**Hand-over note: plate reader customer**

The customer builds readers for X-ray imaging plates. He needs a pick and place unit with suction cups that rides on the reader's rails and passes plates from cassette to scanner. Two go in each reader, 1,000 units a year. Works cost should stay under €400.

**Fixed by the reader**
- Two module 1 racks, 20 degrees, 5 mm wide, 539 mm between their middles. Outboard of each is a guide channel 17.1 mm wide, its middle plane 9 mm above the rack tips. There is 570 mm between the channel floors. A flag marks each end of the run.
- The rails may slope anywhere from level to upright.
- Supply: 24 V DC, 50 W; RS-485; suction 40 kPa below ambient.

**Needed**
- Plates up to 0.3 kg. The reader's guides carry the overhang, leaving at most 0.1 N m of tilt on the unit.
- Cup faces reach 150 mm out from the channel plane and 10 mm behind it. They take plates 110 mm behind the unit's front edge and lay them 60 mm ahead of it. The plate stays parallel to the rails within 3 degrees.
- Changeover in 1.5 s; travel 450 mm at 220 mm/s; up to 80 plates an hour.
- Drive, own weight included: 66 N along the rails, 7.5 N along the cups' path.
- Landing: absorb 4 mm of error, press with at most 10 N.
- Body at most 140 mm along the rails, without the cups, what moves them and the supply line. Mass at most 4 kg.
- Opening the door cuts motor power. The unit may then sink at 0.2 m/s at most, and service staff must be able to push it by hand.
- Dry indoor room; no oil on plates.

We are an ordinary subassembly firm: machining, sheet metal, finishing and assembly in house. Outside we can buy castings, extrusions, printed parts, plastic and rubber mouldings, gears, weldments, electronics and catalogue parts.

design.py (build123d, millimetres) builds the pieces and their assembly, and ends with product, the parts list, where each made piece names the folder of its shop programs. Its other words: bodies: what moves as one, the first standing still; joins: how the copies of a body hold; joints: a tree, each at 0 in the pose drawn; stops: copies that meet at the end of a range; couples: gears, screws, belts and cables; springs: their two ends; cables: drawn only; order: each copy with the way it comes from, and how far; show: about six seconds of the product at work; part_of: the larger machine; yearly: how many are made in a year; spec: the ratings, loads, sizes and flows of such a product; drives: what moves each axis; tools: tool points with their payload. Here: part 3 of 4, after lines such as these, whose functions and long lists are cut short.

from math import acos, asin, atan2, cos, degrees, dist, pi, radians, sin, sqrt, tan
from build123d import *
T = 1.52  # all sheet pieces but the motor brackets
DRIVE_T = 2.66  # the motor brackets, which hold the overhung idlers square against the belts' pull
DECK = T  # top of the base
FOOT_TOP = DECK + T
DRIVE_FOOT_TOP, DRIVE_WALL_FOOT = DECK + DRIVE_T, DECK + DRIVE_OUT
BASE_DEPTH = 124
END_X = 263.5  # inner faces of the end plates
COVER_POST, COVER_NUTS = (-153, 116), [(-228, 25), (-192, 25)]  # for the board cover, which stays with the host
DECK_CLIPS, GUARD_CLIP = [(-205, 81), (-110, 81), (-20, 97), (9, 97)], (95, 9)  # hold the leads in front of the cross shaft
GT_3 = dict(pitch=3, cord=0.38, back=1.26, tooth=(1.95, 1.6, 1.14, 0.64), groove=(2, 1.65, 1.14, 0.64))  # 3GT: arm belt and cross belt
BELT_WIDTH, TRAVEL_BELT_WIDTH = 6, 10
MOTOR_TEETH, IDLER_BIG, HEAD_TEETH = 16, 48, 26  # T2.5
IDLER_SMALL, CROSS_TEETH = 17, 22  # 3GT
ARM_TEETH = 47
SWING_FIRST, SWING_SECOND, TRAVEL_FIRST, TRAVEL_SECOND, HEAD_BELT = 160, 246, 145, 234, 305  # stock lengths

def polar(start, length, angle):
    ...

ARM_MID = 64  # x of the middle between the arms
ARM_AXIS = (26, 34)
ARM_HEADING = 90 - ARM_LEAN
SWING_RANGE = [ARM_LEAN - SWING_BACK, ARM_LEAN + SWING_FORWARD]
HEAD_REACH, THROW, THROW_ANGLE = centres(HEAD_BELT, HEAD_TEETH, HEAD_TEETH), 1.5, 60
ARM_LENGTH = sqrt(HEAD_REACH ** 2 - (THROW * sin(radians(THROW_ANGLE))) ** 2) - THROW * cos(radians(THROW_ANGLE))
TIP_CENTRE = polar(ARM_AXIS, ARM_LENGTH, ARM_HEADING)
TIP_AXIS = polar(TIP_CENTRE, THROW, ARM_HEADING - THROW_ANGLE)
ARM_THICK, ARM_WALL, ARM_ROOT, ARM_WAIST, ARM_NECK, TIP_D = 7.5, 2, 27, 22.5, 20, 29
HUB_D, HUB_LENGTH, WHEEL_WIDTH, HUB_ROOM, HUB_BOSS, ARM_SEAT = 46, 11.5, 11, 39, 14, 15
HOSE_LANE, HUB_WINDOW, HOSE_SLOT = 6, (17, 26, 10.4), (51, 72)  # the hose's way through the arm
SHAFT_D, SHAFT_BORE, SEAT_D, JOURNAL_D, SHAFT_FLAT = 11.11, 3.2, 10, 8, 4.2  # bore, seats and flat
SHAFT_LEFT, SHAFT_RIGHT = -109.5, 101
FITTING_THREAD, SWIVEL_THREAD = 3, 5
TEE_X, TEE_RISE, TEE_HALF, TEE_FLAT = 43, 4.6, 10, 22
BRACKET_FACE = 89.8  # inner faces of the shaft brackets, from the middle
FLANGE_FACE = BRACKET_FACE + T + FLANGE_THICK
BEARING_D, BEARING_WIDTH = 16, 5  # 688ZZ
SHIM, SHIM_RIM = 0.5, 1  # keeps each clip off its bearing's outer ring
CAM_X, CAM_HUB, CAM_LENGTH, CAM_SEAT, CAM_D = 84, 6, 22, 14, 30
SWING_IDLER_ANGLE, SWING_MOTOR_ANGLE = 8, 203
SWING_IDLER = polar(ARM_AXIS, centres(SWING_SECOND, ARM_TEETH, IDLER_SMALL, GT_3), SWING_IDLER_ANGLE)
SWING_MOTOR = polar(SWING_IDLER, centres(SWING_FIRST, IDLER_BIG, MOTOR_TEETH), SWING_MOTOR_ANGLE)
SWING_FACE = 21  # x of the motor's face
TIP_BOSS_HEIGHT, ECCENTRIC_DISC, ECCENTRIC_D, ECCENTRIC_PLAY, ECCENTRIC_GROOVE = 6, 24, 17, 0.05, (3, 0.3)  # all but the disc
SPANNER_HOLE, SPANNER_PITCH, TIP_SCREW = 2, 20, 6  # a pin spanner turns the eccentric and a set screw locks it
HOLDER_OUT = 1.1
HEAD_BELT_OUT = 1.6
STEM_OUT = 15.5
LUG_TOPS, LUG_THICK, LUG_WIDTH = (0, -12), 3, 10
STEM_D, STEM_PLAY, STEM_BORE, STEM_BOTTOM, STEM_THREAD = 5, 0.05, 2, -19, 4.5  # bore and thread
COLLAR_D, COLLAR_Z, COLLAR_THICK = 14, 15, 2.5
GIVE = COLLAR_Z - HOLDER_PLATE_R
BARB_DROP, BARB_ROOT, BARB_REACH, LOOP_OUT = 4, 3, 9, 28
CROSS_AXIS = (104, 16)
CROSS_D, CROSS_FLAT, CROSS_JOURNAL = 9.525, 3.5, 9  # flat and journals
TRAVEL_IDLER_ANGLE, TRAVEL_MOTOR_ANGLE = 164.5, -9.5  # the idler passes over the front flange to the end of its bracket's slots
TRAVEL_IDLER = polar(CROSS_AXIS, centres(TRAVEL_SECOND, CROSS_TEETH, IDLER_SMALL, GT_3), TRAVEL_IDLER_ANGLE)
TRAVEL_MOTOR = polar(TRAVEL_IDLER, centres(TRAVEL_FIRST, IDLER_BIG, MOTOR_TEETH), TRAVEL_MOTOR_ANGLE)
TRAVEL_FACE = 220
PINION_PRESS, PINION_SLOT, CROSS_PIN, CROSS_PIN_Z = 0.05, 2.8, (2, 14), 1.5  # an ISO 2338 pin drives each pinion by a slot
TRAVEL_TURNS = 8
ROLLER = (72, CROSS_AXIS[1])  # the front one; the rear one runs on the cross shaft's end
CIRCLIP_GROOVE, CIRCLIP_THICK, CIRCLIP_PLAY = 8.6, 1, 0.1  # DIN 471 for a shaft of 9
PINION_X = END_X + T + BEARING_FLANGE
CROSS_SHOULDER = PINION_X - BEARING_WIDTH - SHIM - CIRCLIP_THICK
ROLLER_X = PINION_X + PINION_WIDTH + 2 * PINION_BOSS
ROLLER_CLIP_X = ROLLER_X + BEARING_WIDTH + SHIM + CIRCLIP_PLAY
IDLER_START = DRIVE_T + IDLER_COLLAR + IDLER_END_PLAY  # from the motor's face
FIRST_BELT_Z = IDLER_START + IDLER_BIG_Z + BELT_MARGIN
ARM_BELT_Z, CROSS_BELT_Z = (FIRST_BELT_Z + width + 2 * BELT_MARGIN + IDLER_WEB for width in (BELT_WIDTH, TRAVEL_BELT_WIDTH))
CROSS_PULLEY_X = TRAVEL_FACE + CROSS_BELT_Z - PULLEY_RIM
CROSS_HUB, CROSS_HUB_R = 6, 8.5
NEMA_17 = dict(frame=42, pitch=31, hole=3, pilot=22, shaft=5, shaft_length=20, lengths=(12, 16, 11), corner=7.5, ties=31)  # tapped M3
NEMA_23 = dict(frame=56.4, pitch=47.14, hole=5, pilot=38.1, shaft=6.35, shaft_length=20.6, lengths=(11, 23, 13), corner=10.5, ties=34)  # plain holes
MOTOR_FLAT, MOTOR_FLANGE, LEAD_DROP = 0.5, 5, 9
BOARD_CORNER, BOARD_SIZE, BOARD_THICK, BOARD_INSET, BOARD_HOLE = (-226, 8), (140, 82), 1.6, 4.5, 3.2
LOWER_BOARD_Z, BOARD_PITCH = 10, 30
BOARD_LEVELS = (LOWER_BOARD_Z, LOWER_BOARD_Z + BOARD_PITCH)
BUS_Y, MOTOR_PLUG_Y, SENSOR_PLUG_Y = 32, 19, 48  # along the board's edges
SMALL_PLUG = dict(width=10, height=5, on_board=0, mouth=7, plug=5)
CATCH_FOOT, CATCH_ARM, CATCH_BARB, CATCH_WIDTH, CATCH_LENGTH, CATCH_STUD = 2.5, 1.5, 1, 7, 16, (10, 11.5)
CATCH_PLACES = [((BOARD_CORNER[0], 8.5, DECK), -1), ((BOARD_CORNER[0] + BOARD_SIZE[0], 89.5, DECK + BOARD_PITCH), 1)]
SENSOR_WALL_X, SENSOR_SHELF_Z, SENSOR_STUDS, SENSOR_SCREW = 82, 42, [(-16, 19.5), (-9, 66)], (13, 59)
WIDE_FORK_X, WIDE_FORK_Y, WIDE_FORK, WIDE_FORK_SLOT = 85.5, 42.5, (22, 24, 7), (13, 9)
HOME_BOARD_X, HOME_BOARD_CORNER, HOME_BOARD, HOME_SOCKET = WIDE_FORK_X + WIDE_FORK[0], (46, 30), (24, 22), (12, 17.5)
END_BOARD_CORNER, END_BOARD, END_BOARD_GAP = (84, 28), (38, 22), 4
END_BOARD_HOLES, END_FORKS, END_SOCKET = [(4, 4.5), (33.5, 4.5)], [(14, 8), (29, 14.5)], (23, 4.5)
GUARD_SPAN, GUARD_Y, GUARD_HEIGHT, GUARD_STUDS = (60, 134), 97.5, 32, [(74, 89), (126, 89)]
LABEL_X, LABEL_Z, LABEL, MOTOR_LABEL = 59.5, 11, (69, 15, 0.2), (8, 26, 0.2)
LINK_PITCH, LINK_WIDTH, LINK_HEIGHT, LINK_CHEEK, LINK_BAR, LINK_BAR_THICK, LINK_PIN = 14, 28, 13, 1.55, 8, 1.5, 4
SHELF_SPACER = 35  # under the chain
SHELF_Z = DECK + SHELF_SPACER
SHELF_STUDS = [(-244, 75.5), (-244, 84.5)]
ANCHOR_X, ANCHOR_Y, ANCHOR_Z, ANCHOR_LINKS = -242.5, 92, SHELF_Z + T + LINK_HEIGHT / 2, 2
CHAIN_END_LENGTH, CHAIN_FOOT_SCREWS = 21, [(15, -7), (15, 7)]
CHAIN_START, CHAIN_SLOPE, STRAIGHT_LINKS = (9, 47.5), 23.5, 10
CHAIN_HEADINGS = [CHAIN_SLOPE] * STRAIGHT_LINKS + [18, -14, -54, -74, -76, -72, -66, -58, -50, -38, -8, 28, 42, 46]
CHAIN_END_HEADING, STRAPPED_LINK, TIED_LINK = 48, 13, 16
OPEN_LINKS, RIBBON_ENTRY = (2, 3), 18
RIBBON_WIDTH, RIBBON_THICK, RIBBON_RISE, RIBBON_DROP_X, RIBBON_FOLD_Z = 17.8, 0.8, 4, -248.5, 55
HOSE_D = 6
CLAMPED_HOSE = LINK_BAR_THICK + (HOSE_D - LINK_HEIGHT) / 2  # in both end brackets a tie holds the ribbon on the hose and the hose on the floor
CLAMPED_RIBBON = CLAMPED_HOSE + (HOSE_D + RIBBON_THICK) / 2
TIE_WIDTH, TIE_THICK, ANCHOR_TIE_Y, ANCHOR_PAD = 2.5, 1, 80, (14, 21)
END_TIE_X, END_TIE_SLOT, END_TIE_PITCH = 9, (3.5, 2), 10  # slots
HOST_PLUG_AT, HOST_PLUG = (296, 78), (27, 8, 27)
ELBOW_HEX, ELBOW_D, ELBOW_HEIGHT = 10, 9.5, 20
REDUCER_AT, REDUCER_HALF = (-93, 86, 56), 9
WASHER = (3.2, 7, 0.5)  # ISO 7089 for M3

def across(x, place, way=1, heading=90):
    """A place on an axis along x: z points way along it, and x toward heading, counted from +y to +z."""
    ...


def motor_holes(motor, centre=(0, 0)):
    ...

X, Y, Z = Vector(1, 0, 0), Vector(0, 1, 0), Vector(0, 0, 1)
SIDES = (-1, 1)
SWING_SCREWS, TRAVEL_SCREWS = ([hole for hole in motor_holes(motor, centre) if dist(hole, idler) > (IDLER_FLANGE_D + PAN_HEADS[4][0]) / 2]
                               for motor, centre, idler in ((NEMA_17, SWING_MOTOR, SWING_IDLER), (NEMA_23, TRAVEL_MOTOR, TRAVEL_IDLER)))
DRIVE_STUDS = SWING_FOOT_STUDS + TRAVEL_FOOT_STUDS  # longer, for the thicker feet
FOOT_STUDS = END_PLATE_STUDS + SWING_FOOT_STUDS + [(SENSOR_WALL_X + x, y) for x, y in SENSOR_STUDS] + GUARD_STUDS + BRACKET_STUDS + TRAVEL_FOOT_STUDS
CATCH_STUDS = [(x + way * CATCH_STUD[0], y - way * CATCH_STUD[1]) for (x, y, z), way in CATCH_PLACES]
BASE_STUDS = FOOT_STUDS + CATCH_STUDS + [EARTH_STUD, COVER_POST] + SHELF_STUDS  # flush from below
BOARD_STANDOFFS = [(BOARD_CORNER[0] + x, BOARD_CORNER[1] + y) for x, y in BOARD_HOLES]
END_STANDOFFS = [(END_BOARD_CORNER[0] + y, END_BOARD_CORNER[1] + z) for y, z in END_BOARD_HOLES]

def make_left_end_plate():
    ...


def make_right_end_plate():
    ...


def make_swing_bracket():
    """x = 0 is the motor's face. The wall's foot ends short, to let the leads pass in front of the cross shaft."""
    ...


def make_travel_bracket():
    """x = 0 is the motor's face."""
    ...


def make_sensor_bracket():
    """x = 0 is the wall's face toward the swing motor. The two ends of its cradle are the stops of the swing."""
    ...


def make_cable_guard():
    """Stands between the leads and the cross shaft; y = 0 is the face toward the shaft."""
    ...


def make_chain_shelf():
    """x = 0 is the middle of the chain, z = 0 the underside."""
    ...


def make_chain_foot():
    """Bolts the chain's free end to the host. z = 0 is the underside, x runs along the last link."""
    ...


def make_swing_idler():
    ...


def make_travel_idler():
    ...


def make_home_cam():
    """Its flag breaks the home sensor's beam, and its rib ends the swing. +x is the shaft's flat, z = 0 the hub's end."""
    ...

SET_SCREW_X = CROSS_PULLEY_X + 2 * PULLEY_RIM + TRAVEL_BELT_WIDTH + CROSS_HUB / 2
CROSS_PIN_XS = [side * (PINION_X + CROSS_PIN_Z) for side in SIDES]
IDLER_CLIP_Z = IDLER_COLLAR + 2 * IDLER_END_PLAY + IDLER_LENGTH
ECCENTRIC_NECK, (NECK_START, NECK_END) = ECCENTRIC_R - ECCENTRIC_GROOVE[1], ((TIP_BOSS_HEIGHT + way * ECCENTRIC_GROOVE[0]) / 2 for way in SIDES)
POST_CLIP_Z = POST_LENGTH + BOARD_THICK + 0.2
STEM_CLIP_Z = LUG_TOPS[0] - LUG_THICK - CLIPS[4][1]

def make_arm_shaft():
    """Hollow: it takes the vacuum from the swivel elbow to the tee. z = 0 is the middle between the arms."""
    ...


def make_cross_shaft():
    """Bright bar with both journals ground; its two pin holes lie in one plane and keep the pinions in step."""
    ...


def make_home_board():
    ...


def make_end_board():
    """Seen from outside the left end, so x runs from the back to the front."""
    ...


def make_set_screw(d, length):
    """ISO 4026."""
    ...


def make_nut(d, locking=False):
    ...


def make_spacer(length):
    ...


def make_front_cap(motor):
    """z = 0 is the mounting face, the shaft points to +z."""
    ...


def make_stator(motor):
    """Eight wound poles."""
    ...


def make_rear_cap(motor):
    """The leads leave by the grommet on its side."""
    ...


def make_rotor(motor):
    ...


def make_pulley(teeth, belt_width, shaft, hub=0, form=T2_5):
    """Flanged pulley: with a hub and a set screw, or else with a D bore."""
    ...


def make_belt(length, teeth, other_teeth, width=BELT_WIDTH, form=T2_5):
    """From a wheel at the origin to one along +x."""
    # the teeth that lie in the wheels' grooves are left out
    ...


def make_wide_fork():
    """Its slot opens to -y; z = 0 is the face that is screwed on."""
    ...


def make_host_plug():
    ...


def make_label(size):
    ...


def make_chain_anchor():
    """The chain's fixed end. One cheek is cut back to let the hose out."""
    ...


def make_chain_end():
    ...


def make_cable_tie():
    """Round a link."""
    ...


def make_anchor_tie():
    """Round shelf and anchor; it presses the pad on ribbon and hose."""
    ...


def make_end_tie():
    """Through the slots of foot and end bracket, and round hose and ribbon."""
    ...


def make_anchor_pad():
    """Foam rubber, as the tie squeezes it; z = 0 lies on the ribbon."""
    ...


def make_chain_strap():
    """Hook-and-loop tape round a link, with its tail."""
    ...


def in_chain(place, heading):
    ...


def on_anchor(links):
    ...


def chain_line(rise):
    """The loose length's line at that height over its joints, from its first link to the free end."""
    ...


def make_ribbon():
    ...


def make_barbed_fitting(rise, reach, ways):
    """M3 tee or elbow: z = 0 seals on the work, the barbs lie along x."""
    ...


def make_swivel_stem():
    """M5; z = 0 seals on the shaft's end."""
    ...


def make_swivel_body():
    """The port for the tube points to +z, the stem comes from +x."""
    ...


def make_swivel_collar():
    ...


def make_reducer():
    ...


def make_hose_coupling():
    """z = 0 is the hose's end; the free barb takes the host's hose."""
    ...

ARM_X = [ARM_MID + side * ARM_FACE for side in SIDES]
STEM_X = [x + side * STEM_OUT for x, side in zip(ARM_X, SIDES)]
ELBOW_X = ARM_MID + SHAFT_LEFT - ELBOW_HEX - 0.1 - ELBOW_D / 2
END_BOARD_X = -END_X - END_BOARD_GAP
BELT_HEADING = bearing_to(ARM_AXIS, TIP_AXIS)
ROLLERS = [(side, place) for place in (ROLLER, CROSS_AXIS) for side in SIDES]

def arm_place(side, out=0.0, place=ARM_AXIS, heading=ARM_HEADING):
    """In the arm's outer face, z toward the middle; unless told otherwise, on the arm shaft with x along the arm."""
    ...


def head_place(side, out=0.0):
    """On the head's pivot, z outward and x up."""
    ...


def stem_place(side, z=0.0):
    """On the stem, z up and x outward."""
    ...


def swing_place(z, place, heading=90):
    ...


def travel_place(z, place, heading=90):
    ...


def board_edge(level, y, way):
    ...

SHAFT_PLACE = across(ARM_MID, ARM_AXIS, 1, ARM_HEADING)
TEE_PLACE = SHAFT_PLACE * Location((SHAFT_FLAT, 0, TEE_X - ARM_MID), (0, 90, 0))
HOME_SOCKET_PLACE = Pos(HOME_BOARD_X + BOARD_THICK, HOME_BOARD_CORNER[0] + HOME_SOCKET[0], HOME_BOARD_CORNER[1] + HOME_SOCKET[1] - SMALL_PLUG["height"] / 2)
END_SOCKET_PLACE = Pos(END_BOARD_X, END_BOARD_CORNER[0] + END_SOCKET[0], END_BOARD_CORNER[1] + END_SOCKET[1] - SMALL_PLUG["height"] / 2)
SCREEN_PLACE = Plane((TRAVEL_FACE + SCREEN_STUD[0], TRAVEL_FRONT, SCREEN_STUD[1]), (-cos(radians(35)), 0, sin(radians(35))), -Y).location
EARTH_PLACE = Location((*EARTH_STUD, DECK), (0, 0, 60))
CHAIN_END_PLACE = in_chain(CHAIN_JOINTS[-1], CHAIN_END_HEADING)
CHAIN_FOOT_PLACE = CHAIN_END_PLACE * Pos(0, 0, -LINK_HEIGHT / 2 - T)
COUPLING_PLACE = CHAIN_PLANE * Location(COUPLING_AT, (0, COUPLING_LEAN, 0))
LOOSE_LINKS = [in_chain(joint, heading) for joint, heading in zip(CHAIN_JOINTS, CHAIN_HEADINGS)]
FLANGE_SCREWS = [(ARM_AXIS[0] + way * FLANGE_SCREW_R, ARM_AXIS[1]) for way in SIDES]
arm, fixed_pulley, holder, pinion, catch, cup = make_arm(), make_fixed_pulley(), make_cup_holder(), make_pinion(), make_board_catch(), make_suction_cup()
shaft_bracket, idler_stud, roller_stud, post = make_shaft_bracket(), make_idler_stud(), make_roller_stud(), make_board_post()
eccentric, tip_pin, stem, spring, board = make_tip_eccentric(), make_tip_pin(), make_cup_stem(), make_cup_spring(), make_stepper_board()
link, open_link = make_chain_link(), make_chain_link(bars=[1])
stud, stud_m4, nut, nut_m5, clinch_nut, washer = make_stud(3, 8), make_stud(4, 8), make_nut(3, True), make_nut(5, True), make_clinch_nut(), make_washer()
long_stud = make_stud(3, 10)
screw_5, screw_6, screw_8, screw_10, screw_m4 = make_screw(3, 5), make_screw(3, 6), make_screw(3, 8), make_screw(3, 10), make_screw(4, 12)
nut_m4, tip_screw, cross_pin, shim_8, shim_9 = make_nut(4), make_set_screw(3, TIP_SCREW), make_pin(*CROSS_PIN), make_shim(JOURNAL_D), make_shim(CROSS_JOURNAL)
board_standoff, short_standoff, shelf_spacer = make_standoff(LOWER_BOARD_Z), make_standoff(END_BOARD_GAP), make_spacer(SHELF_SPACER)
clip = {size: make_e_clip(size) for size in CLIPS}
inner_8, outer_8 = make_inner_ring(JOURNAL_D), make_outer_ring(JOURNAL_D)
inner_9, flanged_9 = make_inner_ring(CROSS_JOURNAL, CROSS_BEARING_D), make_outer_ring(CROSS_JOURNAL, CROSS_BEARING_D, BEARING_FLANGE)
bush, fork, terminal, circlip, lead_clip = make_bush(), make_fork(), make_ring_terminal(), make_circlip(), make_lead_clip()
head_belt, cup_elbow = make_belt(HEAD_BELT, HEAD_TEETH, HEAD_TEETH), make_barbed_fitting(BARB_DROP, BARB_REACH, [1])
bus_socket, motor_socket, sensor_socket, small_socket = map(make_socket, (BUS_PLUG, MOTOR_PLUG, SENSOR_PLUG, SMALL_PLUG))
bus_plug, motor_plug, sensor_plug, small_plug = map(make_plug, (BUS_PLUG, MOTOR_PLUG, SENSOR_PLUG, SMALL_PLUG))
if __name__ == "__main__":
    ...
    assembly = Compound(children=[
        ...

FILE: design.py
        *[Location((x, y, 0)) * stud for x, y in BASE_STUDS if (x, y) not in DRIVE_STUDS],  # Base stud
        *[Location((x, y, 0)) * long_stud for x, y in DRIVE_STUDS],  # Long base stud
        *[Location((x, y, 0)) * board_standoff for x, y in BOARD_STANDOFFS],  # Board standoff
        *[Location((x, y, DRIVE_FOOT_TOP if (x, y) in DRIVE_STUDS else FOOT_TOP)) * nut for x, y in FOOT_STUDS],  # Foot nut
        Location((LABEL_X, 0, LABEL_Z), (90, 0, 0)) * make_label(LABEL),  # Label-1
        *[Location((x, y, DECK), (0, 0, 180)) * lead_clip for x, y in DECK_CLIPS],  # Lead clip
        Location((GUARD_CLIP[0], GUARD_Y - T, GUARD_CLIP[1]), (90, 0, 0)) * lead_clip,  # Lead clip-5
        Location((*COVER_POST, DECK)) * make_spacer(45),  # Cover post-1
        *[Location((x, BASE_DEPTH - T, z), (90, 0, 0)) * clinch_nut for x, z in COVER_NUTS],  # Cover nut

        Location((-END_X, 0, 0)) * make_left_end_plate(),  # Left end plate-1
        Location((END_X, 0, 0)) * make_right_end_plate(),  # Right end plate-1
        across(0, CROSS_AXIS) * make_cross_shaft(),  # Cross shaft-1
        *[across(side * CROSS_SHOULDER, CROSS_AXIS, side) * circlip for side in SIDES],  # Cross clip
        *[across(side * (CROSS_SHOULDER + CIRCLIP_THICK), CROSS_AXIS, side) * shim_9 for side in SIDES],  # Cross shim
        *[across(side * PINION_X, CROSS_AXIS, -side) * flanged_9 for side in SIDES],  # Cross bearing outer
        *[across(side * PINION_X, CROSS_AXIS, -side) * inner_9 for side in SIDES],  # Cross bearing inner
        *[Location((x, CROSS_AXIS[0], CROSS_AXIS[1] - CROSS_PIN[1] / 2)) * cross_pin for x in CROSS_PIN_XS],  # Cross pin
        *[across(side * PINION_X, CROSS_AXIS, side) * pinion for side in SIDES],  # Pinion
        across(CROSS_PULLEY_X, CROSS_AXIS) * make_pulley(CROSS_TEETH, TRAVEL_BELT_WIDTH, CROSS_D, CROSS_HUB, GT_3),  # Cross pulley-1
        Location((SET_SCREW_X, CROSS_AXIS[0], CROSS_AXIS[1] + CROSS_FLAT + 5)) * make_set_screw(3, 5),  # Set screw-1
        *[across(side * (END_X + T), ROLLER, side) * roller_stud for side in SIDES],  # Roller stud
        *[across(side * END_X, ROLLER, -side) * nut_m5 for side in SIDES],  # Roller nut
        *[across(side * ROLLER_X, place, side) * inner_9 for side, place in ROLLERS],  # Roller inner
        *[across(side * ROLLER_X, place, side) * flanged_9 for side, place in ROLLERS],  # Roller outer
        *[across(side * (ROLLER_X + BEARING_WIDTH), place, side) * shim_9 for side, place in ROLLERS],  # Roller shim
        *[across(side * ROLLER_CLIP_X, place, side, 270) * circlip for side, place in ROLLERS],  # Roller clip

        Location((TRAVEL_FACE, 0, 0)) * make_travel_bracket(),  # Travel bracket-1
        travel_place(0, TRAVEL_MOTOR) * make_front_cap(NEMA_23),  # Travel front cap-1
        travel_place(0, TRAVEL_MOTOR) * make_stator(NEMA_23),  # Travel stator-1
        travel_place(0, TRAVEL_MOTOR) * make_rear_cap(NEMA_23),  # Travel rear cap-1
        travel_place(0, TRAVEL_MOTOR) * make_rotor(NEMA_23),  # Travel rotor-1
        *[travel_place(DRIVE_T, hole) * screw_m4 for hole in TRAVEL_SCREWS],  # Travel motor screw
        *[across(TRAVEL_FACE - MOTOR_FLANGE, hole, -1) * nut_m4 for hole in TRAVEL_SCREWS],  # Travel motor nut
        travel_place(IDLER_START, TRAVEL_MOTOR) * make_pulley(MOTOR_TEETH, TRAVEL_BELT_WIDTH, NEMA_23["shaft"]),  # Travel motor pulley-1
        travel_place(IDLER_START, TRAVEL_IDLER) * make_travel_idler(),  # Travel idler-1
        travel_place(FIRST_BELT_Z, TRAVEL_IDLER, TRAVEL_MOTOR_ANGLE) * make_belt(TRAVEL_FIRST, IDLER_BIG, MOTOR_TEETH, TRAVEL_BELT_WIDTH),  # Travel motor belt-1
        travel_place(CROSS_BELT_Z, CROSS_AXIS, TRAVEL_IDLER_ANGLE) * make_belt(TRAVEL_SECOND, CROSS_TEETH, IDLER_SMALL, TRAVEL_BELT_WIDTH, GT_3),  # Cross belt-1

        Location((SWING_FACE, 0, 0)) * make_swing_bracket(),  # Swing bracket-1
        swing_place(0, SWING_MOTOR) * make_front_cap(NEMA_17),  # Swing front cap-1
        swing_place(0, SWING_MOTOR) * make_stator(NEMA_17),  # Swing stator-1
        swing_place(0, SWING_MOTOR) * make_rear_cap(NEMA_17),  # Swing rear cap-1
        swing_place(0, SWING_MOTOR) * make_rotor(NEMA_17),  # Swing rotor-1
        *[swing_place(DRIVE_T, hole) * screw_6 for hole in SWING_SCREWS],  # Swing motor screw
        Location((SWING_FACE + sum(NEMA_17["lengths"]) - NEMA_17["lengths"][2] / 2, SWING_MOTOR[0], SWING_MOTOR[1] + NEMA_17["frame"] / 2)) * make_label(MOTOR_LABEL),  # Motor label-1
        swing_place(IDLER_START, SWING_MOTOR) * make_pulley(MOTOR_TEETH, BELT_WIDTH, NEMA_17["shaft"]),  # Swing motor pulley-1
        swing_place(IDLER_START, SWING_IDLER) * make_swing_idler(),  # Swing idler-1
        swing_place(FIRST_BELT_Z, SWING_IDLER, SWING_MOTOR_ANGLE) * make_belt(SWING_FIRST, IDLER_BIG, MOTOR_TEETH),  # Swing motor belt-1
        swing_place(ARM_BELT_Z, ARM_AXIS, SWING_IDLER_ANGLE) * make_belt(SWING_SECOND, ARM_TEETH, IDLER_SMALL, BELT_WIDTH, GT_3),  # Arm belt-1
        *[place * stud_m4 for place in (swing_place(0, SWING_IDLER), travel_place(0, TRAVEL_IDLER))],  # Bracket stud
        *[place * idler_stud for place in (swing_place(DRIVE_T, SWING_IDLER), travel_place(DRIVE_T, TRAVEL_IDLER))],  # Idler stud
        *[place * clip[5] for place in (swing_place(DRIVE_T + IDLER_CLIP_Z, SWING_IDLER, 270), travel_place(DRIVE_T + IDLER_CLIP_Z, TRAVEL_IDLER, 270))],  # Idler clip

        *[Location((ARM_MID + side * BRACKET_FACE, ARM_AXIS[0], 0), (0, 0, 90 - 90 * side)) * shaft_bracket for side in SIDES],  # Shaft bracket
        *[across(ARM_MID + side * BRACKET_FACE, hole, -side) * clinch_nut for side in SIDES for hole in FLANGE_SCREWS],  # Flange nut
        *[across(ARM_MID + side * FLANGE_FACE, ARM_AXIS, -side) * fixed_pulley for side in SIDES],  # Fixed pulley
        *[across(ARM_MID + side * FLANGE_FACE, hole, side) * washer for side in SIDES for hole in FLANGE_SCREWS],  # Flange washer
        *[across(ARM_MID + side * (FLANGE_FACE + WASHER[2]), hole, side) * screw_10 for side in SIDES for hole in FLANGE_SCREWS],  # Flange screw
        *[across(ARM_MID + side * FLANGE_FACE, ARM_AXIS, -side) * outer_8 for side in SIDES],  # Arm bearing outer
        *[across(ARM_MID + side * FLANGE_FACE, ARM_AXIS, -side) * inner_8 for side in SIDES],  # Arm bearing inner
        *[across(ARM_MID + side * FLANGE_FACE, ARM_AXIS, side) * shim_8 for side in SIDES],  # Arm shim
        *[across(ARM_MID + side * (FLANGE_FACE + SHIM), ARM_AXIS, side, 270) * clip[7] for side in SIDES],  # Arm clip
        SHAFT_PLACE * make_arm_shaft(),  # Arm shaft-1
        SHAFT_PLACE * Pos(0, 0, SHAFT_RIGHT) * make_set_screw(5, 5),  # Shaft plug-1
        SHAFT_PLACE * Pos(0, 0, CAM_X - ARM_MID) * make_home_cam(),  # Home cam-1
        TEE_PLACE * make_barbed_fitting(TEE_RISE, TEE_HALF, SIDES),  # Air tee-1
        across(ARM_MID + SHAFT_LEFT, ARM_AXIS, -1) * make_swivel_stem(),  # Swivel stem-1
        Location((ELBOW_X, *ARM_AXIS)) * make_swivel_body(),  # Swivel body-1
        Location((ELBOW_X, ARM_AXIS[0], ARM_AXIS[1] + ELBOW_HEIGHT)) * make_swivel_collar(),  # Swivel collar-1
        *[arm_place(side) * arm for side in SIDES],  # Arm
        *[arm_place(side, 0, TIP_CENTRE, ARM_HEADING - THROW_ANGLE) * eccentric for side in SIDES],  # Tip eccentric
        *[arm_place(side) * Location((ARM_LENGTH + ECCENTRIC_NECK + TIP_SCREW, 0, TIP_BOSS_HEIGHT / 2), (0, 90, 0)) * tip_screw for side in SIDES],  # Tip screw
        *[arm_place(side, 0, TIP_AXIS) * bush for side in SIDES],  # Tip bush
        *[arm_place(side, HEAD_BELT_OUT + BELT_WIDTH, heading=BELT_HEADING) * head_belt for side in SIDES],  # Head belt
        *[head_place(side, -ARM_THICK) * tip_pin for side in SIDES],  # Tip pin
        *[head_place(side, HOLDER_OUT) * holder for side in SIDES],  # Cup holder
        *[stem_place(side) * stem for side in SIDES],  # Cup stem
        *[stem_place(side, LUG_TOPS[0]) * spring for side in SIDES],  # Cup spring
        *[stem_place(side, STEM_CLIP_Z) * Rot(0, 0, 180) * clip[4] for side in SIDES],  # Stem clip
        *[stem_place(side, STEM_BOTTOM) * Rot(180, 0, 0) * cup_elbow for side in SIDES],  # Cup elbow
        *[stem_place(side) * cup for side in SIDES],  # Suction cup

        Location((SENSOR_WALL_X, 0, 0)) * make_sensor_bracket(),  # Sensor bracket-1
        Location((WIDE_FORK_X, WIDE_FORK_Y, SENSOR_SHELF_Z)) * make_wide_fork(),  # Home fork-1
        Location((SENSOR_WALL_X + SENSOR_SCREW[0], SENSOR_SCREW[1], SENSOR_SHELF_Z + T)) * screw_8,  # Fork screw-1
        Plane((HOME_BOARD_X, *HOME_BOARD_CORNER), Y, X).location * make_home_board(),  # Home board-1
        Location((0, GUARD_Y, 0)) * make_cable_guard(),  # Cable guard-1
        Plane((END_BOARD_X, END_BOARD_CORNER[0] + END_BOARD[0], END_BOARD_CORNER[1]), -Y, -X).location * make_end_board(),  # End board-1
        *[across(-END_X, hole, -1) * short_standoff for hole in END_STANDOFFS],  # End standoff
        *[across(END_BOARD_X - BOARD_THICK, hole, -1) * screw_5 for hole in END_STANDOFFS],  # End board screw
        *[across(END_BOARD_X - BOARD_THICK, (END_BOARD_CORNER[0] + y, END_BOARD_CORNER[1] + z), -1) * fork for y, z in END_FORKS],  # End fork
        *[place * small_socket for place in (HOME_SOCKET_PLACE, END_SOCKET_PLACE)],  # Small socket
        *[place * small_plug for place in (HOME_SOCKET_PLACE, END_SOCKET_PLACE)],  # Small plug

        *[Location((*BOARD_CORNER, z)) * board for z in BOARD_LEVELS],  # Stepper board
        *[Location((x, y, LOWER_BOARD_Z + BOARD_THICK)) * post for x, y in BOARD_STANDOFFS],  # Board post
        Location((*BOARD_STANDOFFS[0], LOWER_BOARD_Z + BOARD_THICK + POST_CLIP_Z), (0, 0, 90)) * clip[2.3],  # Board clip-1
        *[Plane(at, way * X, -way * Y).location * catch for at, way in CATCH_PLACES],  # Board catch
        Location((*CATCH_STUDS[0], DECK + CATCH_FOOT - 0.1)) * make_nut(3),  # Catch nut-1
        Location((*CATCH_STUDS[1], DECK)) * make_spacer(BOARD_PITCH),  # Catch spacer-1
        Location((*CATCH_STUDS[1], DECK + BOARD_PITCH + CATCH_FOOT - 0.1)) * screw_8,  # Catch screw-1
        *[board_edge(z, BUS_Y, -1) * bus_socket for z in BOARD_LEVELS],  # Bus socket
        *[board_edge(z, BUS_Y, -1) * bus_plug for z in BOARD_LEVELS],  # Bus plug
        *[board_edge(z, MOTOR_PLUG_Y, 1) * motor_socket for z in BOARD_LEVELS],  # Motor socket
        *[board_edge(z, MOTOR_PLUG_Y, 1) * motor_plug for z in BOARD_LEVELS],  # Motor plug
        *[board_edge(z, SENSOR_PLUG_Y, 1) * sensor_socket for z in BOARD_LEVELS],  # Sensor socket
        *[board_edge(z, SENSOR_PLUG_Y, 1) * sensor_plug for z in BOARD_LEVELS],  # Sensor plug
        *[place * terminal for place in (EARTH_PLACE, SCREEN_PLACE)],  # Ring terminal
        EARTH_PLACE * Pos(0, 0, 0.8) * nut,  # Earth nut-1
        SCREEN_PLACE * Pos(0, 0, 0.8) * screw_6,  # Screen screw-1
        SCREEN_PLACE * Location((0, 0, -DRIVE_T), (180, 0, 0)) * clinch_nut,  # Screen nut-1

        *[Location((x, y, DECK)) * shelf_spacer for x, y in SHELF_STUDS],  # Shelf spacer
        Location((ANCHOR_X, 0, SHELF_Z)) * make_chain_shelf(),  # Chain shelf-1
        *[Location((x, y, SHELF_Z + T + LINK_BAR_THICK)) * screw_8 for x, y in SHELF_STUDS],  # Anchor screw
        on_anchor(0) * Pos(-CHAIN_END_LENGTH, 0, 0) * make_chain_anchor(),  # Chain anchor-1
        *[on_anchor(k) * link for k in range(ANCHOR_LINKS)],  # Chain link
        *[place * link for k, place in enumerate(LOOSE_LINKS) if k not in OPEN_LINKS],  # Chain link
        *[LOOSE_LINKS[k] * open_link for k in OPEN_LINKS],  # Open link
        LOOSE_LINKS[TIED_LINK] * Pos(LINK_PITCH / 2, 0, 0) * make_cable_tie(),  # Cable tie-1
        LOOSE_LINKS[STRAPPED_LINK] * Pos(LINK_PITCH / 2, 0, 0) * make_chain_strap(),  # Chain strap-1
        on_anchor(0) * Pos(ANCHOR_TIE_Y - ANCHOR_Y, 0, CLAMPED_RIBBON + RIBBON_THICK / 2) * make_anchor_pad(),  # Anchor pad-1
        on_anchor(0) * Pos(ANCHOR_TIE_Y - ANCHOR_Y, 0, 0) * make_anchor_tie(),  # Anchor tie-1
        CHAIN_END_PLACE * Pos(END_TIE_X, 0, 0) * make_end_tie(),  # End tie-1
        CHAIN_END_PLACE * make_chain_end(),  # Chain end-1
        CHAIN_FOOT_PLACE * make_chain_foot(),  # Chain foot-1
        *[CHAIN_FOOT_PLACE * Location((x, y, 0), (180, 0, 0)) * clinch_nut for x, y in CHAIN_FOOT_SCREWS],  # Chain foot nut
        *[CHAIN_FOOT_PLACE * Pos(x, y, T + LINK_BAR_THICK) * screw_5 for x, y in CHAIN_FOOT_SCREWS],  # Chain foot screw
        Location() * make_ribbon(),  # Ribbon-1
        in_chain(HOST_PLUG_AT, 0) * make_host_plug(),  # Host plug-1
        Location(REDUCER_AT, (0, 90, 0)) * make_reducer(),  # Reducer-1
        COUPLING_PLACE * make_hose_coupling(),  # Hose coupling-1
    ])


# ================================================================== leads and hoses
def way(*points, body="frame"):
    """Points of a lead on one body, each (x, y, z) or (x, y, z, direction)."""
    return [[body, list(p[:3]), *([list(p[3])] if len(p) > 3 else [])] for p in points]


def wires(points, colours, d, step):
    """Single wires side by side along one way, step apart."""
    return [{"d": d, "finish": colour + " plastic", "through": way(*[(*(Vector(p[:3]) + Vector(step) * (k - (len(colours) - 1) / 2)), *p[3:]) for p in points])}
            for k, colour in enumerate(colours)]


def on(place, point, direction=None):
    """A point and a direction of a placed piece, in the product's frame."""
    at = (place * Location(point)).position
    return (*at, tuple((place * Location(Vector(point) + Vector(direction))).position - at)) if direction else tuple(at)


def plug_back(level, y, size):
    return on(board_edge(level, y, 1), (size["mouth"] + size["plug"], 0, size["height"] / 2), X)


def small_plug_back(place):
    return on(place, (SMALL_PLUG["mouth"] + SMALL_PLUG["plug"], 0, SMALL_PLUG["height"] / 2), -X)


def grommet(motor, place):
    hand = 1 if motor is NEMA_17 else -1
    return on(place, (-LEAD_DROP, hand * (motor["frame"] / 2 + 2), motor["lengths"][2] / 2 - sum(motor["lengths"])), -hand * Y)


def cup_hose(side, head):
    """From the tee along the shaft, through hub and arm, and in a slack loop to the head."""
    arm_at, stem_at, lane = arm_place(side), stem_place(side, STEM_BOTTOM - BARB_DROP), ARM_WALL + 2.75
    entry, beside = HUB_LENGTH + WHEEL_WIDTH, SHAFT_FLAT + TEE_RISE + 0.3
    leaving, arriving = on(arm_at, (HOSE_SLOT[0] + 17.5, 0, -LOOP_OUT), -Z), on(stem_at, (LOOP_OUT - STEM_OUT, 0, 0), -X)
    span = Vector(arriving[:3]) - Vector(leaving[:3])
    apex = (*(Vector(leaving[:3]) + (span + side * X * span.length) / 2), tuple(span.normalized()))
    past_cam = [on(SHAFT_PLACE, (beside, 0, CAM_X - ARM_MID + z), Z) for z in (-2, CAM_LENGTH - 6)] if side > 0 else []
    return {"d": 5, "finish": "#d9d8c8 plastic", "through":
            way(*[on(TEE_PLACE, (-side * x, 0, TEE_RISE), -side * X) for x in (BARB_ROOT, TEE_HALF)], *past_cam, on(arm_at, (9.9, 0, entry - 1.5), -Z), on(arm_at, (26.5, 0, lane), X),
                on(arm_at, (HOSE_SLOT[0] + 1, 0, lane), X), on(arm_at, (HOSE_SLOT[0] + 17.5, 0, -12), -Z), leaving, apex, body="arms")
            + way(arriving, *[on(stem_at, (x, 0, 0), -X) for x in (BARB_REACH, BARB_ROOT)], body=head)}


def chain_hose():
    """From the reducer over the upper board and through the chain, under the ribbon."""
    headings = [CHAIN_SLOPE, *CHAIN_HEADINGS, CHAIN_END_HEADING]
    in_links = [on(in_chain(point, (a + b) / 2), (0, 0, 0), X) for point, a, b in zip(chain_line(-0.6), headings, headings[1:])]
    x, y, z = REDUCER_AT
    return {"d": HOSE_D, "finish": "#d9d8c8 plastic", "through": way(
        (x - 2, y, z, -X), (x - REDUCER_HALF, y, z, -X), (-124, 82, 58), (-146, 68, 62), (-166, 45, 64), (-186, 28, 62), (-208, 38, 58), (-223, 59, 54), (-230, 68.5, 45),
        (ANCHOR_X + 5, ANCHOR_TIE_Y, ANCHOR_Z + CLAMPED_HOSE, Y), (ANCHOR_X + 2, 112, ANCHOR_Z + CLAMPED_HOSE, Y), on(LOOSE_LINKS[1], (5, -15, -11.5)), on(LOOSE_LINKS[2], (4, -2, -10.5)),
        on(LOOSE_LINKS[3], (3, 0, -2.2)), *in_links[4:5], *in_links[STRAIGHT_LINKS:-1], on(CHAIN_END_PLACE, (END_TIE_X, 0, CLAMPED_HOSE), X),
        on(CHAIN_END_PLACE, (CHAIN_END_LENGTH + 2, -2, CLAMPED_HOSE)), on(CHAIN_END_PLACE, (CHAIN_END_LENGTH + 14, -13, -4)), on(COUPLING_PLACE, (0, 0, -7), Z), on(COUPLING_PLACE, (0, 0, 0), Z))}


def copies(name, count, first=1):
    return [f"{name}-{k}" for k in range(first, first + count)]


def put(names, source, travel=30):
    return {"put": names if isinstance(names, list) else [names], "from": list(source), "travel": travel}


def laid_in(name, how="wound"):
    return {"put": [name], "in_place": how}


def group(name, *steps):
    return {"group": name, "steps": list(steps)}


def first(*names):
    return {"put": list(names)}


def tapped(d, start, end, male=False):
    return {"male": male, "d": d, "pitch": {3: 0.5, 4: 0.7, 5: 0.8}[d], "from": list(start), "to": list(end)}


def made(folder, material, finish, **more):
    return {"folder": folder, "material": material, "finish": finish, **more}


def bought(name, finish, material, grams, **more):
    return {"bought": name, "finish": finish, "material": material, "grams": grams, **more}

def motor_pieces(axis, motor, name, grams):
    threads = {"threads": [tapped(motor["hole"], (*hole, 0), (*hole, -MOTOR_FLANGE)) for hole in motor_holes(motor)]} if motor is NEMA_17 else {}
    return {f"{axis} front cap": bought(name, "aluminium", "aluminium A380", grams[0], **threads),
            f"{axis} stator": bought(name, "#26262a paint", "steel", grams[1]), f"{axis} rear cap": bought(name, "aluminium", "aluminium A380", grams[2]),
            f"{axis} rotor": bought(name, "steel", "steel", grams[3])}


def motor_steps(axis, way_out, number):
    """The drive is built aside. With the motor slid in, its belt is hung on the pulley and the idler slides into the slack loop."""
    return group(f"{axis.lower()} drive", first(f"{axis} bracket-1"), put(f"Bracket stud-{number}", -way_out), put(f"Idler stud-{number}", way_out),
                 *([put("Screen nut-1", Y, 2)] if axis == "Travel" else []),
                 put([f"{axis} {part}-1" for part in ("front cap", "stator", "rear cap", "rotor")], -way_out, 60), put(copies(f"{axis} motor screw", 3), way_out),
                 put(copies("Travel motor nut", 3), -way_out, 60) if axis == "Travel" else put("Motor label-1", Z),
                 put(f"{axis} motor pulley-1", way_out), laid_in(f"{axis} motor belt-1"), put(f"{axis} idler-1", way_out), put(f"Idler clip-{number}", Z))


def roller_steps(k, out):
    return [put([f"Roller inner-{k}", f"Roller outer-{k}"], out), put(f"Roller shim-{k}", out), put(f"Roller clip-{k}", out, 8)]


def end_plate_steps(k, name, out):
    return group(f"{name.lower()} end", first(f"{name} end plate-1"), *([put(copies("End standoff", 2), X)] if out.X < 0 else []),
                 put([f"Cross bearing outer-{k}", f"Cross bearing inner-{k}"], out), put(f"Roller stud-{k}", out), put(f"Roller nut-{k}", -out), *roller_steps(k, out))


def shaft_end_steps(k, hand, out):
    return [put(f"Cross clip-{k}", out), put(f"Cross shim-{k}", out), put(f"@{hand} end", out), put(f"Cross pin-{k}", Z, 15), put(f"Pinion-{k}", out), *roller_steps(k + 2, out)]


def arm_steps(k, out):
    return [group(f"head {k}", first(f"Cup holder-{k}"), put(f"Cup spring-{k}", Z), put(f"Cup stem-{k}", Z, 60), put(f"Stem clip-{k}", out),
                  put(f"Cup elbow-{k}", -Z), put(f"Suction cup-{k}", Z)),
            group(f"arm {k}", first(f"Arm-{k}"), put(f"Tip eccentric-{k}", -out), put(f"Tip screw-{k}", ARM_WAY), put(f"Tip bush-{k}", out),
                  put(f"Tip pin-{k}", -out), put(f"@head {k}", out))]


def board_steps(k):
    return group(f"board {k}", first(f"Stepper board-{k}"), put([f"Bus socket-{k}", f"Motor socket-{k}", f"Sensor socket-{k}"], Z))


SHEET, ZINC, ACETAL, BLACK, PALE_BELT = "steel DC01", "zinc steel", "acetal (POM)", "#1d1d20 plastic", "#b9c0a0 plastic"
CHAIN = "drag chain 28 x 13, pitch 14"
SWIVEL = "rotary push-in elbow with ball bearing, M5 for 4 mm tube, for vacuum and 500 rpm"
F689 = "flanged ball bearing F689ZZ 9 x 17 x 5"
STUDS_IN_BASE = copies("Base stud", len(BASE_STUDS) - len(DRIVE_STUDS)) + copies("Long base stud", len(DRIVE_STUDS))
LEAD_CLIPS = copies("Lead clip", len(DECK_CLIPS) + 1)
LINKS = copies("Chain link", ANCHOR_LINKS + len(CHAIN_HEADINGS) - len(OPEN_LINKS))
FIXED_RUN, LOOSE_RUN = ["Chain anchor-1", *LINKS[:ANCHOR_LINKS]], [*LINKS[ANCHOR_LINKS:], "Chain end-1"]
LOOSE_RUN[OPEN_LINKS[0]:OPEN_LINKS[0]] = copies("Open link", len(OPEN_LINKS))
CHAIN_WAYS = [on(place, (0, 0, 0), X)[3] for place in (*LOOSE_LINKS, CHAIN_END_PLACE)]
ARM_WAY = Vector(0, cos(radians(ARM_HEADING)), sin(radians(ARM_HEADING)))
FOOT_UP = Vector(on(CHAIN_FOOT_PLACE, (0, 0, 0), Z)[3])
HANDS = [(1, "left", -1), (2, "right", 1)]
# The cups are pressed on a plate by a little swing. The carriage takes back the arc's sideways part, so that they don't scrub and cock their stems.
LANDING, PRESSED = -15, -13
SCRUB, SQUEEZE = (after - before for before, after in zip(*(polar((0, 0), HEAD_REACH, BELT_HEADING + swing) for swing in (LANDING, PRESSED))))

product = {
    "name": "Two-arm suction transfer carriage",
    "yearly": 1000,
    "part_of": "X-ray imaging plate reader",
    "pieces": {
        "Base": made("base", SHEET, "#8d938b paint"),
        "Left end plate": made("left_end_plate", SHEET, ZINC),
        "Right end plate": made("right_end_plate", SHEET, ZINC),
        "Shaft bracket": made("shaft_bracket", SHEET, ZINC),
        "Swing bracket": made("swing_bracket", SHEET, ZINC),
        "Travel bracket": made("travel_bracket", SHEET, ZINC),
        "Sensor bracket": made("sensor_bracket", SHEET, ZINC),
        "Cable guard": made("cable_guard", SHEET, ZINC),
        "Chain shelf": made("chain_shelf", SHEET, ZINC),
        "Chain foot": made("chain_foot", SHEET, ZINC),
        "Arm": made("arm", "PA6-GF30", "#474c52 plastic"),
        "Fixed pulley": made("fixed_pulley", ACETAL, BLACK),
        "Cup holder": made("cup_holder", ACETAL, BLACK),
        "Swing idler": made("swing_idler", ACETAL, "#e4e2d2 plastic"),
        "Travel idler": made("travel_idler", ACETAL, "#2b2b2c plastic"),
        "Home cam": made("home_cam", ACETAL, BLACK),
        "Pinion": made("pinion", ACETAL, BLACK),
        "Board catch": made("board_catch", ACETAL, BLACK),
        "Suction cup": made("suction_cup", "rubber NBR", "#3a3a38 rubber"),
        "Arm shaft": made("arm_shaft", "stainless steel 303", "stainless steel"),
        "Cross shaft": made("cross_shaft", "stainless steel 303", "stainless steel"),
        "Idler stud": made("idler_stud", "stainless steel 303", "stainless steel"),
        "Roller stud": made("roller_stud", "stainless steel 303", "stainless steel"),
        "Tip eccentric": made("tip_eccentric", "aluminium 6061-T6", "aluminium"),
        "Tip pin": made("tip_pin", "stainless steel 303", "stainless steel"),
        "Cup stem": made("cup_stem", "stainless steel 303", "stainless steel"),
        "Board post": made("board_post", "aluminium 6061-T6", "aluminium"),
        "Cup spring": made("cup_spring", "stainless steel 304", "stainless steel"),
        "Stepper board": made("stepper_board", "FR4", "green"),
        "Home board": made("home_board", "FR4", "green"),
        "End board": made("end_board", "FR4", "green"),
        **motor_pieces("Swing", NEMA_17, "stepper motor NEMA 17, 1.8 deg, 0.24 N m, 1.25 A", (35, 150, 30, 50)),
        **motor_pieces("Travel", NEMA_23, "stepper motor NEMA 23, 1.8 deg, 0.5 N m, 1.4 A", (55, 310, 55, 120)),
        "Swing motor pulley": bought("T2.5 pulley, 16 teeth, 5 D bore", "aluminium", "aluminium 6061-T6", 3),
        "Travel motor pulley": bought("T2.5 pulley, 16 teeth, 6.35 D bore", "aluminium", "aluminium 6061-T6", 4),
        "Cross pulley": bought(f"3GT pulley, 3 mm pitch, {CROSS_TEETH} teeth, 9.525 bore", "aluminium", "aluminium 6061-T6", 10,
                               threads=[tapped(3, (CROSS_HUB_R, 0, SET_SCREW_X - CROSS_PULLEY_X), (CROSS_D / 2, 0, SET_SCREW_X - CROSS_PULLEY_X))]),
        "Swing motor belt": bought(f"toothed belt {BELT_WIDTH} T2.5-{SWING_FIRST}", PALE_BELT, "TPU", 1.5),
        "Arm belt": bought(f"toothed belt {SWING_SECOND}-3GT-{BELT_WIDTH}, 3 mm pitch, steel cord", PALE_BELT, "TPU", 4),
        "Head belt": bought(f"toothed belt {BELT_WIDTH} T2.5-{HEAD_BELT}", PALE_BELT, "TPU", 2.7),
        "Travel motor belt": bought(f"toothed belt {TRAVEL_BELT_WIDTH} T2.5-{TRAVEL_FIRST}", "black rubber", "TPU", 2.2),
        "Cross belt": bought(f"toothed belt {TRAVEL_SECOND}-3GT-{TRAVEL_BELT_WIDTH}, 3 mm pitch, steel cord", "black rubber", "TPU", 6.3),
        **{name: bought("ball bearing 688ZZ 8 x 16 x 5", "steel", "bearing steel 100Cr6", grams)
           for name, grams in (("Arm bearing inner", 1.2), ("Arm bearing outer", 2.8))},
        **{name: bought(F689, "steel", "bearing steel 100Cr6", 1.5) for name in ("Cross bearing inner", "Roller inner")},
        **{name: bought(F689, "steel", "bearing steel 100Cr6", 3.5) for name in ("Cross bearing outer", "Roller outer")},
        **{name: bought("circlip DIN 471 9 x 1", "blackened steel", "spring steel", 0.3, flexible=True) for name in ("Cross clip", "Roller clip")},
        **{name: bought(f"shim washer {bore} x {bore + 2 * SHIM_RIM} x {SHIM}", "stainless steel", "stainless steel 304", 0.1)
           for name, bore in (("Cross shim", CROSS_JOURNAL), ("Roller shim", CROSS_JOURNAL), ("Arm shim", JOURNAL_D))},
        "Cross pin": {"bought": "ISO2338 {}x{}".format(*CROSS_PIN)},
        "Tip bush": bought("flanged polymer bush 8 x 10 x 6", "#55585a plastic", "PA6", 0.4),
        "Base stud": {"bought": "STUD M3x8"},
        "Long base stud": {"bought": "STUD M3x10"},
        "Bracket stud": {"bought": "STUD M4x8"},
        "Board standoff": {"bought": f"STANDOFF M3x{LOWER_BOARD_Z}"},
        "End standoff": {"bought": f"STANDOFF M3x{END_BOARD_GAP}"},
        **{name: {"bought": "CLINCH M3"} for name in ("Flange nut", "Screen nut", "Chain foot nut", "Cover nut")},
        **{name: {"bought": "ISO10511 M3"} for name in ("Foot nut", "Earth nut")},
        "Roller nut": {"bought": "ISO7040 M5"},
        "Catch nut": {"bought": "ISO4032 M3"},
        "Flange washer": {"bought": "ISO7089 M3"},
        **{name: {"bought": "ISO7045 M3x5"} for name in ("End board screw", "Chain foot screw")},
        **{name: {"bought": "ISO7045 M3x6"} for name in ("Swing motor screw", "Screen screw")},
        **{name: {"bought": "ISO7045 M3x8"} for name in ("Fork screw", "Catch screw", "Anchor screw")},
        "Flange screw": {"bought": "ISO7045 M3x10"},
        "Travel motor screw": {"bought": "ISO7045 M4x12"},
        "Travel motor nut": {"bought": "ISO4032 M4"},
        "Tip screw": {"bought": f"ISO4026 M3x{TIP_SCREW}"},
        "Set screw": {"bought": "ISO4026 M3x5"},
        "Shaft plug": {"bought": "ISO4026 M5x5"},
        **{name: {"bought": f"DIN6799 {size}"} for name, size in (("Board clip", 2.3), ("Stem clip", 4), ("Idler clip", 5), ("Arm clip", 7))},
        **{name: bought(f"hexagon spacer M3 x {length}", ZINC, "steel", round(0.15 * length, 1), threads=[tapped(3, (0, 0, 0), (0, 0, length))])
           for name, length in (("Cover post", 45), ("Shelf spacer", SHELF_SPACER), ("Catch spacer", BOARD_PITCH))},
        "Air tee": bought("barbed tee M3 for 3 mm bore hose", "nickel", "brass C360", 3, threads=[tapped(3, (0, 0, 0), (0, 0, -FITTING_THREAD), True)]),
        "Cup elbow": bought("barbed elbow M3 for 3 mm bore hose", "nickel", "brass C360", 2, threads=[tapped(3, (0, 0, 0), (0, 0, -FITTING_THREAD), True)]),
        "Swivel stem": bought(SWIVEL, "nickel", "brass C360", 5, threads=[tapped(5, (0, 0, 0), (0, 0, -SWIVEL_THREAD), True)]),
        "Swivel body": bought(SWIVEL, BLACK, "PBT-GF30", 3),
        "Swivel collar": bought(SWIVEL, "#4f86b8 plastic", ACETAL, 0.3),
        "Reducer": bought("barbed hose reducer 4 to 2.5", "nickel", "brass C360", 2),
        "Hose coupling": bought("barbed hose coupling 4 to 4", "nickel", "brass C360", 2),
        "Home fork": bought("fork light barrier, 13 mm slot, 5 V 20 mA", BLACK, "PC", 4,
                            threads=[tapped(3, *[(SENSOR_WALL_X + SENSOR_SCREW[0] - WIDE_FORK_X, SENSOR_SCREW[1] - WIDE_FORK_Y, z) for z in (0, -WIDE_FORK[2])])]),
        "End fork": bought("fork light barrier ITR9608-F, 5 mm slot, 5 V 20 mA", BLACK, "PC", 0.8),
        "Bus socket": bought("connector, IDC header, 14 ways, right angle, 1 A a pin", "#333336 plastic", "PBT-GF30", 5),
        "Bus plug": bought("connector, IDC, 14 ways, with strain relief", "#333336 plastic", "PBT-GF30", 5),
        "Motor socket": bought("connector, keyed header, 3 mm pitch, 6 ways, 5 A", BLACK, "PBT-GF30", 2),
        "Motor plug": bought("connector, keyed crimp plug, 3 mm pitch, 6 ways, 5 A", BLACK, "PA6", 1.5),
        "Sensor socket": bought("connector, keyed header, 3 mm pitch, 4 ways", BLACK, "PBT-GF30", 1.5),
        "Sensor plug": bought("connector, keyed crimp plug, 3 mm pitch, 4 ways", BLACK, "PA6", 1),
        "Small socket": bought("connector, keyed header, 2 mm pitch, 4 ways", "white plastic", "PA6", 0.3),
        "Small plug": bought("connector, keyed crimp plug, 2 mm pitch, 4 ways", "white plastic", "PA6", 0.3),
        "Ring terminal": bought("ring terminal M3", "tin", "copper", 0.8),
        "Host plug": bought("24 V DC supply and bus plug, 14 ways, in a hood", "white plastic", "PA6", 7),
        "Ribbon": bought("high-flex ribbon cable for drag chains, 14 fine-stranded wires at 1.27, 1 A each", "#ccd8da plastic", "copper", 17, flexible=True),
        "Chain link": bought(CHAIN + ", link", BLACK, "PA6-GF30", 2.2),
        "Chain anchor": bought(CHAIN + ", fixed end bracket", BLACK, "PA6-GF30", 2.6),
        "Open link": bought(CHAIN + ", link with its inner bar unclipped", BLACK, "PA6-GF30", 1.9),
        "Chain end": bought(CHAIN + ", free end bracket", BLACK, "PA6-GF30", 2.8),
        **{name: bought("cable tie 2.5 x 140", "#c9cabd plastic", "PA6", 0.4, flexible=True) for name in ("Cable tie", "Anchor tie", "End tie")},
        "Chain strap": bought("hook-and-loop strap 8 x 110", BLACK, "PA6", 0.5, flexible=True),
        "Anchor pad": bought("self-adhesive foam rubber pad 14 x 21 x 6.4", "black rubber", "foam", 0.4),
        "Lead clip": bought("self-adhesive cable clip 10 x 19", "#c9cabd plastic", "PA6", 0.5),
        "Label": bought("self-adhesive type label 69 x 15", "#d5d6cf plastic", "PET", 0.3),
        "Motor label": bought("self-adhesive rating label 8 x 26", "#e6e8e6 plastic", "PET", 0.1),
    },
    "bodies": {
        "frame": ["Base-1"],
        "arms": ["Arm shaft-1", "Shaft plug-1", "Home cam-1", "Air tee-1", "Swivel stem-1",
                 *[copy for name in ("Arm", "Tip eccentric", "Tip screw", "Tip bush", "Head belt", "Arm bearing inner", "Arm shim", "Arm clip") for copy in copies(name, 2)]],
        **{f"{hand} head": [f"Cup holder-{k}", f"Tip pin-{k}", f"Cup spring-{k}"] for k, hand, _ in HANDS},
        **{f"{hand} cup": [f"Cup stem-{k}", f"Stem clip-{k}", f"Cup elbow-{k}", f"Suction cup-{k}"] for k, hand, _ in HANDS},
        "swing idler": ["Swing idler-1"],
        "swing rotor": ["Swing rotor-1", "Swing motor pulley-1"],
        "cross shaft": ["Cross shaft-1", "Cross pulley-1", "Set screw-1",
                        *[copy for name in ("Cross clip", "Cross shim", "Cross bearing inner", "Cross pin", "Pinion") for copy in copies(name, 2)],
                        *[copy for name in ("Roller inner", "Roller shim", "Roller clip") for copy in copies(name, 2, 3)]],
        "travel idler": ["Travel idler-1"],
        "travel rotor": ["Travel rotor-1", "Travel motor pulley-1"],
        **{f"{hand} roller": [f"Roller outer-{k}"] for k, hand, _ in HANDS},
        **{f"{hand} rear roller": [f"Roller outer-{k + 2}"] for k, hand, _ in HANDS},
    },
    # Screws, posts, spacers and idler studs go in with threadlocker, the air fittings and the shaft's plug with thread sealant,
    # and the cross bearings go into their plates with retaining compound.
    "joins": [
        *[[copy, "Base-1", "press"] for copy in STUDS_IN_BASE + copies("Board standoff", 4) + copies("Cover nut", 2)],
        *[[copy, "Left end plate-1", "press"] for copy in copies("End standoff", 2)],
        *[[f"Flange nut-{k + 1}", f"Shaft bracket-{k // 2 + 1}", "press"] for k in range(4)],
        *[[copy, "Chain foot-1", "press"] for copy in copies("Chain foot nut", 2)],
        ["Screen nut-1", "Travel bracket-1", "press"], ["Bracket stud-1", "Swing bracket-1", "press"], ["Bracket stud-2", "Travel bracket-1", "press"],
        ["Cross bearing outer-1", "Left end plate-1", "press"], ["Cross bearing outer-2", "Right end plate-1", "press"],
        ["Home cam-1", "Arm shaft-1", "press"], ["Board clip-1", "Board post-1", "snap"],
        # retaining compound holds the motors' pulleys; their flats carry the torque
        ["Swing motor pulley-1", "Swing rotor-1", "glue"], ["Travel motor pulley-1", "Travel rotor-1", "glue"],
        *[[copy, "Base-1", "glue"] for copy in ("Label-1", *LEAD_CLIPS[:-1])], [LEAD_CLIPS[-1], "Cable guard-1", "glue"], ["Motor label-1", "Swing rear cap-1", "glue"],
        *[[f"{a}-{k}", b.format(k), how] for k in (1, 2) for a, b, how in (
            ("Arm", "Arm shaft-1", "press"), ("Tip bush", "Tip eccentric-{}", "press"), ("Tip pin", "Cup holder-{}", "press"), ("Suction cup", "Cup stem-{}", "snap"),
            ("Arm bearing outer", "Fixed pulley-{}", "press"), ("Arm bearing inner", "Arm shaft-1", "press"), ("Cross bearing inner", "Cross shaft-1", "press"),
            ("Roller inner", "Roller stud-{}", "press"), ("Arm clip", "Arm shaft-1", "snap"), ("Cross clip", "Cross shaft-1", "snap"),
            ("Cross pin", "Cross shaft-1", "press"), ("Pinion", "Cross shaft-1", "press"), ("Stem clip", "Cup stem-{}", "snap"),
            ("Roller clip", "Roller stud-{}", "snap"), ("Idler clip", "Idler stud-{}", "snap"), ("End fork", "End board-1", "solder"),
            ("Bus socket", "Stepper board-{}", "solder"), ("Motor socket", "Stepper board-{}", "solder"), ("Sensor socket", "Stepper board-{}", "solder"),
            ("Bus plug", "Bus socket-{}", "press"), ("Motor plug", "Motor socket-{}", "press"), ("Sensor plug", "Sensor socket-{}", "press"),
            ("Small plug", "Small socket-{}", "press"), ("Bus plug", "Ribbon-1", "crimp"), ("Stepper board", "Board catch-{}", "snap"))],
        ["Home fork-1", "Home board-1", "solder"], ["Small socket-1", "Home board-1", "solder"], ["Small socket-2", "End board-1", "solder"],
        *[[f"Roller {name}-{k}", "Cross shaft-1", how] for k in (3, 4) for name, how in (("inner", "press"), ("clip", "snap"))],
        ["Host plug-1", "Ribbon-1", "crimp"], ["Cable tie-1", LOOSE_RUN[TIED_LINK], "tie"], ["Chain strap-1", LOOSE_RUN[STRAPPED_LINK], "tie"],
        ["Anchor tie-1", "Chain anchor-1", "tie"], ["Anchor pad-1", "Ribbon-1", "glue"], ["End tie-1", "Chain end-1", "tie"], ["End tie-1", "Ribbon-1", "tie"],
        *[[b, a, "snap"] for run in (FIXED_RUN, LOOSE_RUN) for a, b in zip(run, run[1:])],
    ],
    "joints": [
        {"name": "swing", "type": "hinge", "on": "frame", "moves": "arms", "at": [ARM_MID, *ARM_AXIS], "axis": [1, 0, 0], "range": SWING_RANGE},
        # in the host the whole carriage slides, 62.8 mm a turn of the pinions on its racks
        {"name": "travel", "type": "hinge", "on": "frame", "moves": "cross shaft", "at": [0, *CROSS_AXIS], "axis": [1, 0, 0], "range": [-180 * TRAVEL_TURNS, 180 * TRAVEL_TURNS]},
        *[{"name": name, "type": "hinge", "on": "frame", "moves": name, "at": [x, *place], "axis": [1, 0, 0]} for name, x, place in (
            ("swing idler", SWING_FACE - ARM_BELT_Z, SWING_IDLER), ("swing rotor", SWING_FACE, SWING_MOTOR),
            ("travel idler", TRAVEL_FACE + CROSS_BELT_Z, TRAVEL_IDLER), ("travel rotor", TRAVEL_FACE, TRAVEL_MOTOR),
            ("left roller", -ROLLER_X, ROLLER), ("right roller", ROLLER_X, ROLLER))],
        *[{"name": f"{hand} rear roller", "type": "hinge", "on": "cross shaft", "moves": f"{hand} rear roller", "at": [side * ROLLER_X, *CROSS_AXIS], "axis": [1, 0, 0]}
          for _, hand, side in HANDS],
        *[{"name": f"{hand} tilt", "type": "hinge", "on": "arms", "moves": f"{hand} head", "at": [ARM_X[k - 1], *TIP_AXIS], "axis": [1, 0, 0]} for k, hand, _ in HANDS],
        *[{"name": f"{hand} give", "type": "slide", "on": f"{hand} head", "moves": f"{hand} cup", "at": [STEM_X[k - 1], *TIP_AXIS], "axis": [0, 0, -1], "range": [0, GIVE]}
          for k, hand, _ in HANDS],
    ],
    "stops": [*[{"joint": "swing", "at": at, "between": ["Home cam-1", "Sensor bracket-1"]} for at in SWING_RANGE],
              *[{"joint": f"{hand} give", "at": at, "between": [f"{copy}-{k}", f"Cup holder-{k}"]} for k, hand, _ in HANDS for at, copy in ((0, "Stem clip"), (GIVE, "Cup stem"))]],
    "couples": [
        {"follows": "swing idler", "drive": "swing", "between": ["Swing idler-1", "Arm-1"], "belt": "Arm belt-1"},
        {"follows": "swing rotor", "drive": "swing idler", "between": ["Swing motor pulley-1", "Swing idler-1"], "belt": "Swing motor belt-1"},
        {"follows": "travel idler", "drive": "travel", "between": ["Travel idler-1", "Cross pulley-1"], "belt": "Cross belt-1"},
        {"follows": "travel rotor", "drive": "travel idler", "between": ["Travel motor pulley-1", "Travel idler-1"], "belt": "Travel motor belt-1"},
        # the fixed pulley turns each head back as far as the arm swings, so the cups stay level
        *[{"follows": f"{hand} tilt", "drive": "swing", "ratio": -1, "between": [f"Cup holder-{k}", f"Fixed pulley-{k}"], "belt": f"Head belt-{k}"} for k, hand, _ in HANDS],
    ],
    "springs": [{"copy": f"Cup spring-{k}", "from": [f"{hand} head", list(on(stem_place(side), (0, 0, LUG_TOPS[0])))],
                 "to": [f"{hand} cup", list(on(stem_place(side), (0, 0, COLLAR_Z)))]} for k, hand, side in HANDS],
    # The motors drive through 8.3 and 3.9 to 1. The boards' choppers hold their current down to these ratings, at rest (peak) and at speed (rated).
    "drives": [
        {"joint": "swing", "by": ["Swing stator-1", "Swing rotor-1"], "rated": 0.9, "peak": 1.05, "speed": 180, "brake": False},
        {"joint": "travel", "by": ["Travel stator-1", "Travel rotor-1"], "rated": 0.66, "peak": 0.8, "speed": 1430, "brake": False},
    ],
